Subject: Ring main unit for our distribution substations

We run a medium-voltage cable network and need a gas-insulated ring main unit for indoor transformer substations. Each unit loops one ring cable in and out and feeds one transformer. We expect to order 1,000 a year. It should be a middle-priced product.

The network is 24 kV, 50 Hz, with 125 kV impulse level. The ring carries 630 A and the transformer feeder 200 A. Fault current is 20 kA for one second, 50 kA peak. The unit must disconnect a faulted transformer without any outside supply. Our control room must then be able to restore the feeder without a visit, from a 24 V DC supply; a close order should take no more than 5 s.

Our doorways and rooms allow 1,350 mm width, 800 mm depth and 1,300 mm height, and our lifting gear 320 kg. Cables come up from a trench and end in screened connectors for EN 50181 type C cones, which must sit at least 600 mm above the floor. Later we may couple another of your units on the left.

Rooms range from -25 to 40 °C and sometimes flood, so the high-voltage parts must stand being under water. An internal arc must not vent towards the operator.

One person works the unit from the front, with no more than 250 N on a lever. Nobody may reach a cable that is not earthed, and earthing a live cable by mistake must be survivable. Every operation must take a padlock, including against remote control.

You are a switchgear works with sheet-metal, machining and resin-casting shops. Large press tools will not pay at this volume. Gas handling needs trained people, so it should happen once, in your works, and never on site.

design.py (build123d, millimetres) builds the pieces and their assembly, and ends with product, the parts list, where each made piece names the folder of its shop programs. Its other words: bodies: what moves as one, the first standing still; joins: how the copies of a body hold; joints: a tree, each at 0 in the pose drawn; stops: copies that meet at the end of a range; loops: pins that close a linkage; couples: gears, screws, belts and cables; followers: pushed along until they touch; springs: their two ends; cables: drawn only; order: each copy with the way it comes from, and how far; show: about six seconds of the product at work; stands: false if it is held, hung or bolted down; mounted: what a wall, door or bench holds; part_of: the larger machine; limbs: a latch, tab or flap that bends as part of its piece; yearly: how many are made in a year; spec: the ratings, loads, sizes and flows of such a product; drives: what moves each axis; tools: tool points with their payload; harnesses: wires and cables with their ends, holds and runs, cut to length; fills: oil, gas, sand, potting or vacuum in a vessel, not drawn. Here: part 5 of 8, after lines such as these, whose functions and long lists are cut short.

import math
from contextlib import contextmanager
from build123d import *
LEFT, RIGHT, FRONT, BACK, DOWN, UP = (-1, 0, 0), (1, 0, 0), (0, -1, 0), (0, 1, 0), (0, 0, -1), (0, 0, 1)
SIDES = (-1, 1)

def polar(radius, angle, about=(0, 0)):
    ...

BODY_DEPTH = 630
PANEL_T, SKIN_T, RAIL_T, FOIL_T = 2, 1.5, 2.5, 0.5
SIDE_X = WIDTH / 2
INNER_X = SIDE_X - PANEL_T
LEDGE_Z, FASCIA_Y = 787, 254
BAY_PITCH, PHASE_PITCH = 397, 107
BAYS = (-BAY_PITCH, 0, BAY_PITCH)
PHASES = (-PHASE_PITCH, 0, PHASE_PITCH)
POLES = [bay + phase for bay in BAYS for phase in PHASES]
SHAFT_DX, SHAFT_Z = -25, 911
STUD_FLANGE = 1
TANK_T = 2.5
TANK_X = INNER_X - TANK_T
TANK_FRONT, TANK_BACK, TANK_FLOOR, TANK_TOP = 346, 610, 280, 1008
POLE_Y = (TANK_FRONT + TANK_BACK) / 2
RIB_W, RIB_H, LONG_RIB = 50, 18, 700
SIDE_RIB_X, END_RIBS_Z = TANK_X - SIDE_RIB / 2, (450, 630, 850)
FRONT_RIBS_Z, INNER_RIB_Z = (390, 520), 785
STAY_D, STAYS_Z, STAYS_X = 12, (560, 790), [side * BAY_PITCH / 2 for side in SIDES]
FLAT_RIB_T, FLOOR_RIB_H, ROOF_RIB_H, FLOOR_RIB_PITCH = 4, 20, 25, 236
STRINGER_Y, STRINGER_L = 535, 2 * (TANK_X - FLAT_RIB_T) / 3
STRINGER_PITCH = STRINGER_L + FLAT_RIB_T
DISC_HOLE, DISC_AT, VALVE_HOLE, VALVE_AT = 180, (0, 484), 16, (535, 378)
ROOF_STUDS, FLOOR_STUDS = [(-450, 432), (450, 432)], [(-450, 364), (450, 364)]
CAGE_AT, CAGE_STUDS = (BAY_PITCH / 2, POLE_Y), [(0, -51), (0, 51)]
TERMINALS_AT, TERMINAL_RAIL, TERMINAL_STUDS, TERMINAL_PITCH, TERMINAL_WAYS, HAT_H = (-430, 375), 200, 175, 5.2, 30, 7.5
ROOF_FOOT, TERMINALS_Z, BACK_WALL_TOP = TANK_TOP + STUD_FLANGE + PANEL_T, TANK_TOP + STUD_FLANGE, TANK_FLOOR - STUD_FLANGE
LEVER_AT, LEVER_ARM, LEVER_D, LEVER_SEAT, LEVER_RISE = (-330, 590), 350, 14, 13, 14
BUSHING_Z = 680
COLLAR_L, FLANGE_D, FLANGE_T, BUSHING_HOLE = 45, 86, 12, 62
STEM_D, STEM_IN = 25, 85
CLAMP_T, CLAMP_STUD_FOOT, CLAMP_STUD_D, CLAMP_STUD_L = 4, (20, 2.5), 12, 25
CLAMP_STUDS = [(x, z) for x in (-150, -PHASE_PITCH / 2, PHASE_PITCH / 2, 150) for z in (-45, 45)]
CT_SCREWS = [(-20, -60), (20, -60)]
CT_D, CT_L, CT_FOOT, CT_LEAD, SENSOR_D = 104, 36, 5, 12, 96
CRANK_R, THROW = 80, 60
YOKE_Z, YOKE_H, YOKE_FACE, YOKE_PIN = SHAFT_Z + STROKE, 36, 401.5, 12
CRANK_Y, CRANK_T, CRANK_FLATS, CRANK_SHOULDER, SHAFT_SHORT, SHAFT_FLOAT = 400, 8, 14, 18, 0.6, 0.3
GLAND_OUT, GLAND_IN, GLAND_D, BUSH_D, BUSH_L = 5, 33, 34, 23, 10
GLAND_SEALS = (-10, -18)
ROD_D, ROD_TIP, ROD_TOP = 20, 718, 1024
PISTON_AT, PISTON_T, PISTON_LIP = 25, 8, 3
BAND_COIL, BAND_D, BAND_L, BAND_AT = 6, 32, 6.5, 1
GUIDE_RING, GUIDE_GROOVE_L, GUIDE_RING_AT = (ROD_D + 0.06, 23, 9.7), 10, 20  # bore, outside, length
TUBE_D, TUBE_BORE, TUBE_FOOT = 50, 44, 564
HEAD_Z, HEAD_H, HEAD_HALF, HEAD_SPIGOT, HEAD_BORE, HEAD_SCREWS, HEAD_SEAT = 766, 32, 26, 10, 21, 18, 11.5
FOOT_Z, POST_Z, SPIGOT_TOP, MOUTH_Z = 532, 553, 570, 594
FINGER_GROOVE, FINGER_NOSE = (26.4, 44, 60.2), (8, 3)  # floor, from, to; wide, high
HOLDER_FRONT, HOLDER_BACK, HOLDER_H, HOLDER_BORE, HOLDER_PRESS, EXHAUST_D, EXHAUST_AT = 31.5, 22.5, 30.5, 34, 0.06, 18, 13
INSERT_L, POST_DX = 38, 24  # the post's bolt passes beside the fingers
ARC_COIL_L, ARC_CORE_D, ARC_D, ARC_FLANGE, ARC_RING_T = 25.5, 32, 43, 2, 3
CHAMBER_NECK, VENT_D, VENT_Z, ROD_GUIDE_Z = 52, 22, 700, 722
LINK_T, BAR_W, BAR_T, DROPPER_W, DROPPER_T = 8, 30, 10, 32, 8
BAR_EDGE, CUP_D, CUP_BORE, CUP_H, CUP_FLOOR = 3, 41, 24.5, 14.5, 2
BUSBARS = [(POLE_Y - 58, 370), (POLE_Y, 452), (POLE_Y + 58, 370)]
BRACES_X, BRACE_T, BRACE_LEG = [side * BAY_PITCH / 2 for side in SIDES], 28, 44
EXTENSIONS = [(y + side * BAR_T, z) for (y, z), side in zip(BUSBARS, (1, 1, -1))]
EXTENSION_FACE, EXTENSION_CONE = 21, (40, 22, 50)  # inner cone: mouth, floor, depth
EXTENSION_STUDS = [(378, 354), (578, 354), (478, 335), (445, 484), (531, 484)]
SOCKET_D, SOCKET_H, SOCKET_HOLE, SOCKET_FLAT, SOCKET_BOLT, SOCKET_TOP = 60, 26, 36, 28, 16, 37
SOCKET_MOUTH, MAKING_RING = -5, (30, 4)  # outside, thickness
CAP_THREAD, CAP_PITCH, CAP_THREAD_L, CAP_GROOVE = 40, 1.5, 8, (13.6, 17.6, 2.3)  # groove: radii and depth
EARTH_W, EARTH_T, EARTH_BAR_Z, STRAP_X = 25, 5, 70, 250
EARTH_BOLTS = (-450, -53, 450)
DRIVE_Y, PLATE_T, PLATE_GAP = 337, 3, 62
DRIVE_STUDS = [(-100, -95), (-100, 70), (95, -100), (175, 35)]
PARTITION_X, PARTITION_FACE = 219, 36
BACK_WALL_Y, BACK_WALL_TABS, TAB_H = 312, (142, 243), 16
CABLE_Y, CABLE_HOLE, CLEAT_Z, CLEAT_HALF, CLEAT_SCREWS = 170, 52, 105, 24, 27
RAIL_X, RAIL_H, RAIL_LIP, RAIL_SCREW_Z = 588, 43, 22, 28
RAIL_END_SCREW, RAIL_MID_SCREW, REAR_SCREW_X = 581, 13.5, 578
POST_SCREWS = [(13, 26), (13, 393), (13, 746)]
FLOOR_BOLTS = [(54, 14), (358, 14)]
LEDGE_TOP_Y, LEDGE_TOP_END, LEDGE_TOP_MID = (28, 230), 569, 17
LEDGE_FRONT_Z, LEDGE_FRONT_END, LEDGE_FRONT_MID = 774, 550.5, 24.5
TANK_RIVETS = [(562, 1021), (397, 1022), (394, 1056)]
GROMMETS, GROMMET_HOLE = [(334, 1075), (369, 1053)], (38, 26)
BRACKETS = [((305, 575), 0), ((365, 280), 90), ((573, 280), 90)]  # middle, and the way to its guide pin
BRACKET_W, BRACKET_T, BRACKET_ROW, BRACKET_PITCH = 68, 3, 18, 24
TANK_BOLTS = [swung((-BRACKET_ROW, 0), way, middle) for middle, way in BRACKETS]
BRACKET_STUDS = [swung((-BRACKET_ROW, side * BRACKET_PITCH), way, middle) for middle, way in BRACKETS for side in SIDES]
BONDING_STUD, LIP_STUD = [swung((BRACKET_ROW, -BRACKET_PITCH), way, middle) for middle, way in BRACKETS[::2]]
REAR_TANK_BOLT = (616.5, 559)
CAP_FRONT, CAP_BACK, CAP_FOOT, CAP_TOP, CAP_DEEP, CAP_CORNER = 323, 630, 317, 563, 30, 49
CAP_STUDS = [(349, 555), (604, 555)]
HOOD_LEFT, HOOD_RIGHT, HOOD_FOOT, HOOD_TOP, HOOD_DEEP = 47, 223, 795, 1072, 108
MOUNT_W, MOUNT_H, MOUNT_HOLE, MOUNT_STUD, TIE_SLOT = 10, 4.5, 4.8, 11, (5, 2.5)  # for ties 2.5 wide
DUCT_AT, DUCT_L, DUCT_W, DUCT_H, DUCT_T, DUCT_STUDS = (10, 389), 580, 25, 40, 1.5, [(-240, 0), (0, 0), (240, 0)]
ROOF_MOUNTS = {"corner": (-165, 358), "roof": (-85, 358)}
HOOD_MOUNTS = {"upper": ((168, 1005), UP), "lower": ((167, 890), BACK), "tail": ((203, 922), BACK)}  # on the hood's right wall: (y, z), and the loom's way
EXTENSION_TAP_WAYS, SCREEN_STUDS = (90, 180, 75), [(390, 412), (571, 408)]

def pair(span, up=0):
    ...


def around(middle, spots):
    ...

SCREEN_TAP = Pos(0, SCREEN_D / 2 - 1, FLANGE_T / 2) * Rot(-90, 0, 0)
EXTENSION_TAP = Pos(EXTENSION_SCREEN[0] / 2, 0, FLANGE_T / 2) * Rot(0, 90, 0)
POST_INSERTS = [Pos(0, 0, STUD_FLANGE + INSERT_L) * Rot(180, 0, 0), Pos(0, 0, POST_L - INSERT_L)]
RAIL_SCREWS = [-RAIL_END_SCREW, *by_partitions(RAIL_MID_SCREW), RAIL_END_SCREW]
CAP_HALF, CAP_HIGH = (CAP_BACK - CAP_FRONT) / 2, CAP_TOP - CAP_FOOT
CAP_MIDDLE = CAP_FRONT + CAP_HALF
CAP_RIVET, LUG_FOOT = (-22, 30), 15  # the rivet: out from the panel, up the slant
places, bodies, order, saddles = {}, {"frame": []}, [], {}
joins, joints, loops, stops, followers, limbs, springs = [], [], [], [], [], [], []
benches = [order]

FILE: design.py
def at(point, way=UP, turn=0, x=None):
    """A place whose z points that way."""
    return Plane(point, x or (BACK if abs(way[0]) == 1 else RIGHT), way).location * Rot(0, 0, turn)


def way_in(way, travel):
    return {"in_place": way} if isinstance(way, str) else {"path": way} if isinstance(way, list) else {"from": way, "travel": travel} if way else {}


def fit(piece, where, way=None, travel=60, body=None, join=None, along_with=False):
    """Places copies of a piece as one step of the order, and gives their names. join: (kind, a copy or one for each)."""
    spots, known = where if isinstance(where, list) else [where], places.setdefault(piece, [])
    names = [f"{piece}-{len(known) + k + 1}" for k in range(len(spots))]
    known += spots
    if along_with:
        benches[-1][-1]["put"] += names
    else:
        benches[-1].append({"put": list(names), **way_in(way, travel)})
    if body:
        bodies.setdefault(body, []).extend(names)
    if join:
        kind, others = join
        joins.extend([name, others if isinstance(others, str) else others[k], kind] for k, name in enumerate(names))
    return names if isinstance(where, list) else names[0]


@contextmanager
def unit(name, way, travel=60):
    """What is fitted inside is built on the bench, and then goes in as one."""
    benches.append([])
    yield
    steps = benches.pop()
    benches[-1] += [{"group": name, "steps": steps}, {"put": ["@" + name], **way_in(way, travel)}]


def fit_tie_mounts(owner, seats, way, plate):
    """Snaps a mount into a plate at each named seat, and keeps it under that name for the wiring."""
    mounts = fit("Tie mount", list(seats.values()), way, 20, join=("snap", plate))
    saddles.update({(owner, name): mount for name, mount in zip(seats, mounts)})


def fit_stud_mounts(owner, seats, way, studs):
    mounts = fit("Stud tie mount", [seat * Pos(0, 0, STUD_FLANGE) for seat in seats.values()], way, 20, join=("press", studs))
    saddles.update({(owner, name): mount for name, mount in zip(seats, mounts)})


def joint(name, kind, on, point, axis, moves=None, **more):
    joints.append({"name": name, "type": kind, "on": on, "moves": moves or name, "at": point, "axis": axis, **more})


BAY_NAMES, LEDGES = ("left", "breaker", "right"), ("Left ledge", "Middle ledge", "Right ledge")
OVER_FLOOR = [[0, 0, 22], [0, 220, 0]]
ROOF_SEATS = {name: Pos(*spot, TANK_TOP) for name, spot in ROOF_MOUNTS.items()}
HOOD_SEATS = {name: at((HOOD_RIGHT - SKIN_T, *spot), LEFT, x=way) for name, (spot, way) in HOOD_MOUNTS.items()}
switches = {}


def weld_tank():
    shell = fit("Tank shell", Pos())
    on_shell, middle = ("weld", shell), (TANK_TOP + TANK_FLOOR) / 2
    fit("Long rib", [at((x, TANK_FRONT + TANK_T, middle), BACK, 90) for x in STAYS_X], BACK, 300, join=on_shell)
    short = fit("Short rib", at((0, TANK_FRONT + TANK_T, INNER_RIB_Z), BACK), BACK, 300, join=on_shell)
    outer = fit("Side rib", [at((side * SIDE_RIB_X, TANK_FRONT + TANK_T, INNER_RIB_Z), BACK) for side in SIDES], BACK, 300, join=on_shell)
    joins.extend([rib, f"Long rib-{n}", "weld"] for n, beside in enumerate(outer, 1) for rib in (short, beside))
    fit("Floor rib", [Pos((k - 1.5) * FLOOR_RIB_PITCH, POLE_Y, TANK_FLOOR + TANK_T) for k in range(4)], BACK, 300, join=on_shell)
    ribs = fit("Roof rib", [at((side * STRINGER_PITCH / 2, POLE_Y + RIB_H / 2, TANK_TOP - TANK_T), DOWN) for side in SIDES], BACK, 300, join=on_shell)
    joins.extend([rib, f"Long rib-{n}", "weld"] for n, rib in enumerate(ribs, 1))
    fit("Weld stud M10x12", [at((x + POST_DX, TANK_FRONT + TANK_T, POST_Z), BACK) for x in POLES], BACK, 300, join=on_shell)
    for side, name in zip(SIDES, ("Left tank end", "Right tank end")):
        out, inward = (side, 0, 0), (-side, 0, 0)
        with unit(name.lower(), out):
            end = fit(name, Pos(-INNER_X if side < 0 else TANK_X, 0, 0), join=on_shell)
            joins.append([outer[side > 0], end, "weld"])
            fit("End rib", [at((side * TANK_X, POLE_Y, z), inward, x=UP) for z in END_RIBS_Z[side < 0:]], inward, join=("weld", end))
            fit("Weld nut M10", [at((side * TANK_X, *spot), inward) for spot in TANK_BOLTS], inward, join=("weld", end))
            fit("Weld nut M6", at((side * TANK_X, *REAR_TANK_BOLT), inward, 30), inward, join=("weld", end))
            if side < 0:
                fit("Clamp stud", [at((-INNER_X, *spot), out) for spot in EXTENSION_STUDS], out, join=("weld", end))
                fit("Earth stud", [at((-INNER_X, *spot), out) for spot in SCREEN_STUDS], out, join=("weld", end))
    fit("Short rib", [at((0, TANK_FRONT, z), FRONT) for z in FRONT_RIBS_Z], FRONT, join=on_shell)
    fit("Side rib", [at((side * SIDE_RIB_X, TANK_FRONT, z), FRONT) for side in SIDES for z in FRONT_RIBS_Z], FRONT, join=on_shell)
    fit("Lifting lug", [Pos(side * BAY_PITCH / 2, POLE_Y - 5, TANK_TOP) for side in SIDES], UP, join=on_shell)
    fit("Gland", [at((bay + SHAFT_DX, TANK_FRONT, SHAFT_Z), FRONT) for bay in BAYS], FRONT, join=on_shell)
    fit("Drive stud", [at((x, TANK_FRONT, z), FRONT) for bay in BAYS for x, z in around((bay + SHAFT_DX, SHAFT_Z), DRIVE_STUDS)], FRONT, join=on_shell)
    fit("Clamp stud", [at((x, TANK_FRONT, z), FRONT) for bay in BAYS for x, z in around((bay, BUSHING_Z), CLAMP_STUDS)], FRONT, join=on_shell)
    fit("Weld stud M6x10", [Pos(*spot, TANK_TOP) for spot in ROOF_STUDS + around(TERMINALS_AT, pair(TERMINAL_STUDS)) + around(DUCT_AT, DUCT_STUDS)], UP, join=on_shell)
    fit("Weld pin 3x10", [seat * Pos(0, MOUNT_STUD, 0) for seat in ROOF_SEATS.values()], UP, join=on_shell)
    fit("Weld stud M6x10", [at((*spot, TANK_FLOOR), DOWN) for spot in FLOOR_STUDS], DOWN, join=on_shell)
    fit("Weld stud M6x10", [Pos(*spot, TANK_FLOOR + TANK_T) for spot in around(CAGE_AT, CAGE_STUDS)], OVER_FLOOR, join=on_shell)
    fit("Bursting disc", at((*DISC_AT, TANK_FLOOR), DOWN), DOWN, join=on_shell)
    fit("Filling valve", Pos(*VALVE_AT, TANK_TOP), UP, join=on_shell)
    fit("Lever clip", [Pos(LEVER_AT[0] + x, LEVER_AT[1], TANK_TOP) for x in (60, 280)], UP, join=on_shell)
    for n, x in enumerate(POLES, 1):
        # Ring and collar are silver brazed on before the socket is plated. A laser then welds the collar's rim to the roof, and leaves the silver cool
        with unit(f"earth socket {n}", UP):
            socket = fit("Earth socket", Pos(x, POLE_Y, TANK_TOP))
            fit("Making ring", Pos(x, POLE_Y, TANK_TOP + SOCKET_MOUTH), DOWN, join=("solder", socket))
            collar = fit("Socket collar", Pos(x, POLE_Y, TANK_TOP), DOWN, join=("solder", socket))
        joins.append([collar, shell, "weld"])

def fit_bushings():
    for k, bay in enumerate(BAYS):
        shaft_x, gland = bay + SHAFT_DX, ("press", f"Gland-{k + 1}")
        for z in GLAND_SEALS[::-1]:
            fit("Shaft O-ring", at((shaft_x, TANK_FRONT - z, SHAFT_Z), FRONT), FRONT)
        fit("Gland bush", at((shaft_x, TANK_FRONT + GLAND_IN, SHAFT_Z), FRONT), BACK, 300, join=gland)
        fit("Gland bush", at((shaft_x, TANK_FRONT - GLAND_OUT, SHAFT_Z), BACK), FRONT, join=gland)
        for phase, x in enumerate(POLES[3 * k:3 * k + 3]):
            seat, foot = at((x, TANK_FRONT, BUSHING_Z), FRONT), at((x + POST_DX, TANK_FRONT + TANK_T, POST_Z), BACK)
            with unit(f"{BAY_NAMES[k]} bushing {phase + 1}", FRONT, 120):
                screen = fit("Bushing screen", seat)
                tap = fit("Screen tap", seat * SCREEN_TAP, UP, join=("solder", screen))
                stem = fit("Bushing stem", seat, FRONT, 150)
                resin = fit("Cable bushing", seat, FRONT, 250, join=("overmould", stem))
                joins.extend([resin, insert, "overmould"] for insert in (screen, tap))
                fit("Bushing O-ring", seat * Pos(0, 0, 1.55), BACK, 120, join=("press", resin))
            with unit(f"{BAY_NAMES[k]} post {phase + 1}", BACK, 300):
                inserts = fit("Post insert", [foot * place for place in POST_INSERTS])
                resin = fit("Post insulator", foot, UP)
                joins.extend([resin, insert, "overmould"] for insert in inserts)
        fit("Bushing clamp plate", at((bay, TANK_FRONT - FLANGE_T, BUSHING_Z), FRONT), FRONT, 160)
        fit("Nut M6", [at((x, TANK_FRONT - FLANGE_T - CLAMP_T, z), FRONT) for x, z in around((bay, BUSHING_Z), CLAMP_STUDS)], FRONT, 160)
    link = TANK_FRONT + STEM_IN + LINK_T
    fit("Pole link", [at((x, link, BUSHING_Z), FRONT) for x in POLES], BACK, 200)
    fit("Joint screw M12x30", [at((x, link, BUSHING_Z), BACK) for x in POLES], BACK, 220)
    fit("Contact band", [Pos(x, POLE_Y, TANK_TOP + BAND_AT) for x in POLES], UP)


def fit_poles(k):
    bay, name, xs = BAYS[k], BAY_NAMES[k], POLES[3 * k:3 * k + 3]
    moving, shaft = f"{name} contacts", f"{name} shaft"

    def poles(z, way=UP):
        return [at((x, POLE_Y, z), way) for x in xs]

    def fit_rods(way, travel):
        rods = []
        for phase, place in enumerate(poles(ROD_TIP)):
            with unit(f"{name} rod {phase + 1}", way, travel):  # the tips are silver brazed by induction, with the rod in chilled jaws, before it is plated
                rods.append(fit("Contact rod" if bay else "Breaker rod", place, body=moving))
                fit("Arcing tip", place, DOWN, body=moving, join=("solder", rods[-1]))
                fit("Earthing tip", poles(ROD_TOP, DOWN)[phase], UP, body=moving, join=("solder", rods[-1]))
        fit("Yoke spring pin", [at((x, POLE_Y - 18, YOKE_Z), BACK) for x in xs], BACK, 60, moving, ("press", rods))
        return rods

    def fit_head(phase, way):
        with unit(f"{name} head {phase + 1}", way, 100):
            head = fit("Pole head", poles(HEAD_Z)[phase])
            fit("Contact band", poles(HEAD_Z + BAND_AT)[phase], DOWN)
            fit("Guide ring", poles(HEAD_Z + GUIDE_RING_AT)[phase], UP)
        return head

    def fit_tulip(phase, housing):
        x = xs[phase]
        with unit(f"{name} tulip {phase + 1}", DOWN):
            holder = fit("Tulip holder", at((x, POLE_Y, TUBE_FOOT), DOWN), join=("glue", housing))
            with unit(f"{name} fingers {phase + 1}", UP):
                tulip = fit("Tulip contact", Pos(x, POLE_Y, FOOT_Z), join=("press", holder))
                fit("Arcing nose", Pos(x, POLE_Y, MOUTH_Z), UP, join=("solder", tulip))  # silver brazed by resistance before plating, with the finger's root cooled
                fit("Finger spring", Pos(x, POLE_Y, FOOT_Z + FINGER_GROOVE[1] + 0.1), UP, join=("clamp", tulip))
            if not bay:
                # Core, coil and ring are silver brazed while the glass covering is dry, and then impregnated as one
                with unit(f"arc unit {phase + 1}", UP):
                    core = fit("Arc core", Pos(x, POLE_Y, SPIGOT_TOP), join=("press", holder))
                    coil = fit("Arc coil", Pos(x, POLE_Y, SPIGOT_TOP + ARC_FLANGE), UP, join=("solder", core))
                    fit("Arc ring", Pos(x, POLE_Y, SPIGOT_TOP + ARC_FLANGE + ARC_COIL_L), UP, join=("solder", coil))
            fit("Middle dropper" if phase == 1 else "Outer dropper", at((x, POLE_Y, FOOT_Z), UP, 180 * (phase == 2)), DOWN)
            fit("Domed screw M10x25", at((x, POLE_Y, FOOT_Z - DROPPER_T), DOWN), [[0, 0, -24], [60, 0, 0]])

    # At the ends of the stroke the dampers touch the pole heads or the earth sockets; the drive's soft stops let the contacts run 2 mm into them
    under, over = poles(YOKE_Z - YOKE_H / 2, DOWN), poles(YOKE_Z + YOKE_H / 2)
    if bay:
        with unit(f"{name} poles", [[0, 0, -22], [0, 250, 0]]):
            fit("Yoke", Pos(bay, POLE_Y, YOKE_Z), body=moving)
            rods = fit_rods(DOWN, 80)
            fit("Closing damper", under, DOWN, 260, moving, ("press", rods))
            fit("Earthing damper", over, UP, 60, moving, ("press", rods))
            heads = [fit_head(phase, DOWN) for phase in range(3)]
            fit("Circlip 20", poles(ROD_TIP + PISTON_AT + PISTON_T), DOWN, 60, moving)
            fit("Puffer piston", poles(ROD_TIP + PISTON_AT), DOWN, 60, moving)
            fit("Circlip 20", poles(ROD_TIP + PISTON_AT - 1.2), DOWN, 60, moving)
            for phase, tube in enumerate(fit("Pole tube", poles(TUBE_FOOT), DOWN, 80, join=("glue", heads))):  # bonded with epoxy at both ends
                fit_tulip(phase, tube)
    else:
        for phase, axis in enumerate(poles(0)):
            with unit(f"breaker pole {phase + 1}", BACK, 250):  # bonded with epoxy on a mandrel
                chamber = fit("Arc chamber", axis)
                fit("Arc nozzle", axis, DOWN, 100, join=("snap", chamber))
                fit("Rod guide", poles(ROD_GUIDE_Z)[phase], UP)
                joins.append([chamber, fit_head(phase, UP), "glue"])
                fit_tulip(phase, fit("Chamber floor", axis, DOWN, join=("glue", chamber)))
    fit("Joint screw M6x60", [at((x + dx, POLE_Y + HEAD_SEAT, z), BACK) for x in xs for dx, z in pair(2 * HEAD_SCREWS, HEAD_Z + HEAD_H / 2)], BACK, 200)
    fit("Domed screw M10x70", [at((x + POST_DX, POLE_Y + HOLDER_BACK, POST_Z), BACK) for x in xs], BACK, 200)
    shaft_x = bay + SHAFT_DX
    crank = at((shaft_x, CRANK_Y, SHAFT_Z), FRONT, THROW)
    crank_pin = (shaft_x + polar(CRANK_R, THROW)[0], CRANK_Y, YOKE_Z)
    aside = 1 if k < 2 else -1
    with unit(f"{name} tank crank", [[0, -12.5, 0], [0, 0, -70], [aside * 195, 0, 0], [0, 250, 0]]):
        plate = fit("Tank crank", crank, body=shaft)
        fit("Yoke shoe", at(crank_pin, FRONT), BACK, body=f"{name} shoe")
        fit("Yoke pin", at(crank_pin, FRONT), BACK, body=shaft, join=("press", plate))
    fit("Spacer", crank * Pos(0, 0, CRANK_T), [[-28, 0, -28], [0, 250, 0]], body=shaft)
    fit("Contact shaft", at((shaft_x, DRIVE_Y, SHAFT_Z), FRONT, THROW), FRONT, 100, shaft)
    fit("Crank bolt with thread lock", at((shaft_x, CRANK_Y, SHAFT_Z), BACK), BACK, 250, shaft)
    if not bay:  # the breaker's rods go in from above, through the earth sockets
        fit("Yoke", Pos(bay, POLE_Y, YOKE_Z), BACK, 250, moving)
        dampers = fit("Closing damper", under, BACK, 200, moving) + fit("Earthing damper", over, BACK, 200, moving)
        joins.extend([damper, rod, "press"] for damper, rod in zip(dampers, 2 * fit_rods(UP, 340)))


def fit_busbars_and_close():
    for phase, (y, z) in enumerate(BUSBARS):
        under = BUSBARS[0][1] - 42 - z
        fit(f"Busbar L{phase + 1}", Pos(0, y, z), [[0, 25 if phase < 2 else -1, 0], [0, 0, under], [0, 250, 0]])
        tap_way = (0, *polar(1, EXTENSION_TAP_WAYS[phase]))
        seat = at((-INNER_X, *EXTENSIONS[phase]), LEFT, x=tap_way)
        with unit(f"extension bushing {phase + 1}", LEFT, 130):
            stem = fit("Extension stem", at((-INNER_X, *EXTENSIONS[phase]), LEFT, x=UP))
            shield = fit("Extension shield", seat, LEFT, join=("press", stem))
            screen = fit("Extension screen", seat, LEFT)
            tap = fit("Screen tap", seat * EXTENSION_TAP, tap_way, join=("solder", screen))
            resin = fit("Extension bushing", seat, LEFT, 100, join=("overmould", stem))
            joins.extend([resin, insert, "overmould"] for insert in (shield, screen, tap))
            fit("Bushing O-ring", seat * Pos(0, 0, 1.55), RIGHT, 130)
        for x in sorted({POLES[0], *POLES[phase::3]}):
            dropper, tongue = DROPPER_T * (x in POLES[phase::3]), BAR_T * (x == POLES[0])
            before, behind = (dropper, tongue) if phase < 2 else (tongue, dropper)
            front, back = y - BAR_T / 2 - before, y + BAR_T / 2 + behind
            fit("Shield cup", at((x, back, z), BACK), BACK, 250)
            fit("Joint screw M10x45" if dropper and tongue else "Joint screw M10x35", at((x, back + CUP_FLOOR, z), BACK), BACK, 250)
            for piece, face in (("Shield cup", front), ("Nut M10", front - CUP_FLOOR)):
                fit(piece, at((x, face, z), FRONT), [[0, -14, 0], [44, 0, 0], [0, 0, -38], [0, 280, 0]])
    braces = fit("Busbar brace", [Pos(x, POLE_Y, 0) for x in BRACES_X], [[0, 0, 125], [0, 250, 0]])
    for (y, z), way in zip(BUSBARS[::2], ([[0, 52, 0], [0, 0, -40], [0, 200, 0]], BACK)):
        fit("Brace dowel", [at((x, y - BRACE_LEG / 2, z), BACK) for x in BRACES_X], way, 150, join=("glue", braces))  # bonded with epoxy
    fit("Earth nut", [at((-INNER_X - STUD_FLANGE, *spot), LEFT) for spot in SCREEN_STUDS], LEFT)
    fit("Extension clamp plate", Pos(-INNER_X - FLANGE_T - CLAMP_T, 0, 0), LEFT)
    fit("Nut M6", [at((-INNER_X - FLANGE_T - CLAMP_T, *spot), LEFT) for spot in EXTENSION_STUDS], LEFT)
    dry = Pos(*CAGE_AT, TANK_FLOOR + TANK_T)
    fit("Desiccant bag", dry, OVER_FLOOR)
    fit("Desiccant cage", dry * Pos(0, 0, STUD_FLANGE), OVER_FLOOR)
    for spot in CAGE_STUDS:
        fit("Nut M6", dry * Pos(*spot, STUD_FLANGE + 1), OVER_FLOOR)
    middle = (TANK_TOP + TANK_FLOOR) / 2
    stays = [fit("Tank stay", at((x, TANK_BACK - TANK_T, z), FRONT), BACK, 260, join=("weld", f"Long rib-{n}")) for n, x in enumerate(STAYS_X, 1) for z in STAYS_Z]
    stringers = fit("Roof stringer", [at((k * STRINGER_PITCH, STRINGER_Y, TANK_TOP - TANK_T), DOWN, 90) for k in (-1, 0, 1)], BACK, 120, join=("weld", "Tank shell-1"))
    bearers = ["Left tank end-1", "Roof rib-1", "Roof rib-2", "Right tank end-1"]
    joins.extend([stringer, bearer, "weld"] for k, stringer in enumerate(stringers) for bearer in bearers[k:k + 2])
    floor_ribs = [f"Floor rib-{n}" for n in (1, 2, 3, 4)]
    with unit("tank back", [[0, 0.8, 0], [0, 0, 330], [0, 60, 0]]):
        back = fit("Tank back", at((0, TANK_BACK, middle), FRONT))
        fit("Wide rib", [at((x, TANK_BACK, middle), BACK, 90) for x in BAYS], BACK, join=("weld", back))
    joins.extend([back, other, "weld"] for other in ("Tank shell-1", *bearers, *floor_ribs, *stays))  # by laser, the ribs and stays through the sheet
    fit("Long rib", [at((x, TANK_BACK, middle), BACK, 90) for x in STAYS_X], BACK, join=("weld", back))
    fit("Cap O-ring", [Pos(x, POLE_Y, TANK_TOP + SOCKET_TOP - CAP_GROOVE[2] / 2) for x in POLES], UP)
    fit("Sight cap", [Pos(x, POLE_Y, TANK_TOP + SOCKET_TOP) for x in POLES], UP)


def clinch(sheet, points, way, size=6, body=None, travel=8):
    return fit(f"Clinch nut M{size}", [at(point, way) for point in points], way, travel, body, ("press", sheet))


def screw(points, way, body=None):
    return fit("Flange screw", [at(point, way) for point in points], way, 30, body)


def fit_sensors():
    face = TANK_FRONT - FLANGE_T - CLAMP_T
    for phase, x in enumerate(PHASES):
        seat = at((x, face, BUSHING_Z), FRONT)
        with unit(f"current transformer {phase + 1}", FRONT, 350):
            core = fit("Transformer core", seat)
            winding = fit("Transformer winding", seat, "wound", join=("glue", core))  # bonded by its varnish
            fit("Transformer resin", seat, "poured", join=("overmould", winding))
    fit("Fault sensor", [at((x, face, BUSHING_Z), FRONT) for x in POLES[:3] + POLES[6:]], FRONT, 350)
    screw([(x, face - CT_FOOT, z) for pole in POLES for x, z in around((pole, BUSHING_Z), CT_SCREWS)], FRONT)


def build_frame():
    shelf = LEDGE_Z - PANEL_T
    with unit("back wall", [[0, 0, -12], [0, -150, 0]]):
        wall = fit("Back wall", Pos(0, BACK_WALL_Y, 0))
        fit("Earth weld nut", [at((x, BACK_WALL_Y + SKIN_T, EARTH_BAR_Z), BACK) for x in EARTH_BOLTS], BACK, join=("weld", wall))
    fit("Nut M6", [at((*spot, BACK_WALL_TOP - SKIN_T), DOWN) for spot in FLOOR_STUDS], DOWN)
    with unit("floor", FRONT, 400):
        floor = fit("Floor pan", Pos())
        for k, bay in enumerate(BAYS):
            with unit(f"{BAY_NAMES[k]} cable bracket", UP):
                bracket = fit("Cable bracket", Pos(bay, CABLE_Y + CLEAT_HALF, SKIN_T), join=("weld", floor))  # spot welds
                clinch(bracket, [(bay + x + dx, CABLE_Y + CLEAT_HALF + PANEL_T, z) for x in PHASES for dx, z in pair(2 * CLEAT_SCREWS, CLEAT_Z + SKIN_T)], BACK)
        fit("Cable grommet", [Pos(x, CABLE_Y, 0) for x in POLES], UP, join=("press", floor))
        cleats = [(x, CABLE_Y, CLEAT_Z + SKIN_T) for x in POLES]
        for way in (BACK, FRONT):
            fit("Cable cleat half", [at(point, way) for point in cleats], FRONT, 220)
        fit("Cap screw M6x60", [at((x + side * CLEAT_SCREWS, y - CLEAT_HALF, z), FRONT) for x, y, z in cleats for side in SIDES], FRONT, 220)
    for side, hand in zip(SIDES, ("Left", "Right")):
        out, inward, skin, lining = (side, 0, 0), (-side, 0, 0), side * SIDE_X, side * (INNER_X - PANEL_T)
        with unit(f"{hand.lower()} side", out, 80):
            panel = fit(f"{hand} side panel", Pos(skin, 0, 0))
            clinch(panel, [(side * LEDGE_TOP_END, y, shelf - PANEL_T) for y in LEDGE_TOP_Y], DOWN)
            if side < 0:
                fit("Press stud M6x20", [at((-INNER_X, *spot), out) for spot in (*BRACKET_STUDS, BONDING_STUD, LIP_STUD)], inward, join=("press", panel))
                fit("Press stud M6x10", [at((-INNER_X, *spot), out) for spot in CAP_STUDS], inward, join=("press", panel))
            with unit(f"{hand.lower()} corner post", FRONT):
                post = fit(f"{hand} corner post", Pos(side * INNER_X, 0, 0))
                clinch(post, [(side * RAIL_END_SCREW, PANEL_T, RAIL_SCREW_Z), (side * LEDGE_FRONT_END, PANEL_T, LEDGE_FRONT_Z)], BACK)
                clinch(post, [(lining, *spot) for spot in POST_SCREWS], inward)
            screw([(skin, *spot) for spot in POST_SCREWS], out)
            fit("Side grommet", [at((skin, *spot), out) for spot in GROMMETS], out, join=("snap", panel))
        fit("Tank rivet", [at((skin, *spot), out) for spot in TANK_RIVETS], out)
        if side < 0:
            for n, (middle, way) in enumerate(BRACKETS):
                seat = at((skin, *middle), out, x=(0, *polar(1, way)))
                with unit(f"pin bracket {n + 1}", out):
                    bracket = fit("Pin bracket", seat)
                    fit("Guide pin", seat * Pos(BRACKET_ROW, 0, BRACKET_T), out, join=("weld", bracket))
            fit("Nut M6", [at((skin - BRACKET_T, *spot), out) for spot in (*BRACKET_STUDS, BONDING_STUD)], out)
        face = skin - BRACKET_T * (side < 0)
        fit("Bolt M10x25", [at((face, *spot), out) for spot in TANK_BOLTS], out)
        fit("Bolt M8x16", [at((skin, *spot), out) for spot in FLOOR_BOLTS], out)
        fit("Cap screw M6x12", at((skin, *REAR_TANK_BOLT), out), out)
        for spot, away in zip(FLOOR_BOLTS, (-100, 320)):
            fit("Nut M8", at((side * (INNER_X - SKIN_T), *spot), inward), [[-side * 70, 0, 0], [0, away, 0]])
    with unit("rear rail", [[0, -12, 0], [0, 0, -60]]):
        rail = fit("Rear rail", Pos(0, BODY_DEPTH - PANEL_T, 0))
        clinch(rail, [(x, BODY_DEPTH - PANEL_T - RAIL_T, z) for x, z in pair(2 * REAR_SCREW_X, RAIL_SCREW_Z)], FRONT)
    screw([(x, BODY_DEPTH, z) for x, z in pair(2 * REAR_SCREW_X, RAIL_SCREW_Z)], BACK)

    # Earthing
    collector_y, collector_z = POLE_Y + SOCKET_FLAT + EARTH_T, TANK_TOP + SOCKET_BOLT
    fit("Earth collector", at((0, collector_y, collector_z), FRONT), UP)
    fit("Joint screw M8x16", [at((x, collector_y, collector_z), BACK) for x in POLES], BACK, 30)
    fit("Earth bar", at((0, BACK_WALL_Y, EARTH_BAR_Z), FRONT), [[0, -40, 0], [0, 0, 120], [0, -300, 0]])
    fit("Earth strap", Pos(STRAP_X, 0, 0), BACK, 330)
    fit("Joint screw M10x25", at((STRAP_X, collector_y + EARTH_T, collector_z), BACK), [[0, 40, 0], [60, 0, 0], [0, 0, 150]])
    fit("Nut M10", at((STRAP_X, collector_y - EARTH_T, collector_z), FRONT), FRONT, 30)
    fit("Joint screw M10x25", at((STRAP_X, BACK_WALL_Y + EARTH_T, EARTH_BAR_Z), BACK), BACK)
    fit("Nut M10", at((STRAP_X, BACK_WALL_Y - EARTH_T, EARTH_BAR_Z), FRONT), FRONT, 40)
    fit("Joint screw M10x25", [at((x, BACK_WALL_Y - EARTH_T, EARTH_BAR_Z), FRONT) for x in EARTH_BOLTS], FRONT, 40)

    # Cable boxes
    for n, x in enumerate((-PARTITION_X, PARTITION_X)):
        with unit(f"partition {n + 1}", FRONT, 360):
            wall = fit("Partition", Pos(x, 0, 0))
            frame = fit("Partition frame", Pos(x, 0, 0), LEFT, join=("weld", wall))  # spot welds
            for side, sheet in zip(SIDES, (frame, wall)):
                clinch(sheet, [(x + side * RAIL_MID_SCREW, SKIN_T, RAIL_SCREW_Z), (x + side * LEDGE_FRONT_MID, SKIN_T, LEDGE_FRONT_Z)], BACK)
                clinch(sheet, [(x + side * LEDGE_TOP_MID, y, shelf - SKIN_T) for y in LEDGE_TOP_Y], DOWN)
    fit("Front rail", Pos(), FRONT)
    screw([(x, -RAIL_T, RAIL_SCREW_Z) for x in RAIL_SCREWS], FRONT)

    # Extension
    fit("Extension plug", [at((-INNER_X - EXTENSION_FACE, *spot), LEFT) for spot in EXTENSIONS], LEFT, join=("press", [f"Extension bushing-{n}" for n in (1, 2, 3)]))
    with unit("extension cover", LEFT):
        fit("Extension cover", Pos(-SIDE_X, CAP_MIDDLE, CAP_FOOT))
        run = CAP_RIVET[1] / math.sqrt(2)
        for side, lug in zip(SIDES, ("Front cover lug", "Rear cover lug")):
            fit(lug, at((-SIDE_X, CAP_MIDDLE + side * CAP_HALF, CAP_TOP - CAP_CORNER), (0, -side, 1), x=(-side, 0, 0)), (0, side, 1))
            fit("Lap rivet", at((CAP_RIVET[0] - SIDE_X, CAP_MIDDLE + side * (CAP_HALF - run), CAP_TOP - CAP_CORNER + run), (0, side, 1)), (0, side, 1))
    fit("Nut M6", [at((-SIDE_X - SKIN_T, *spot), LEFT) for spot in CAP_STUDS] + [at((-SIDE_X - SKIN_T - BRACKET_T, *LIP_STUD), LEFT)], LEFT)
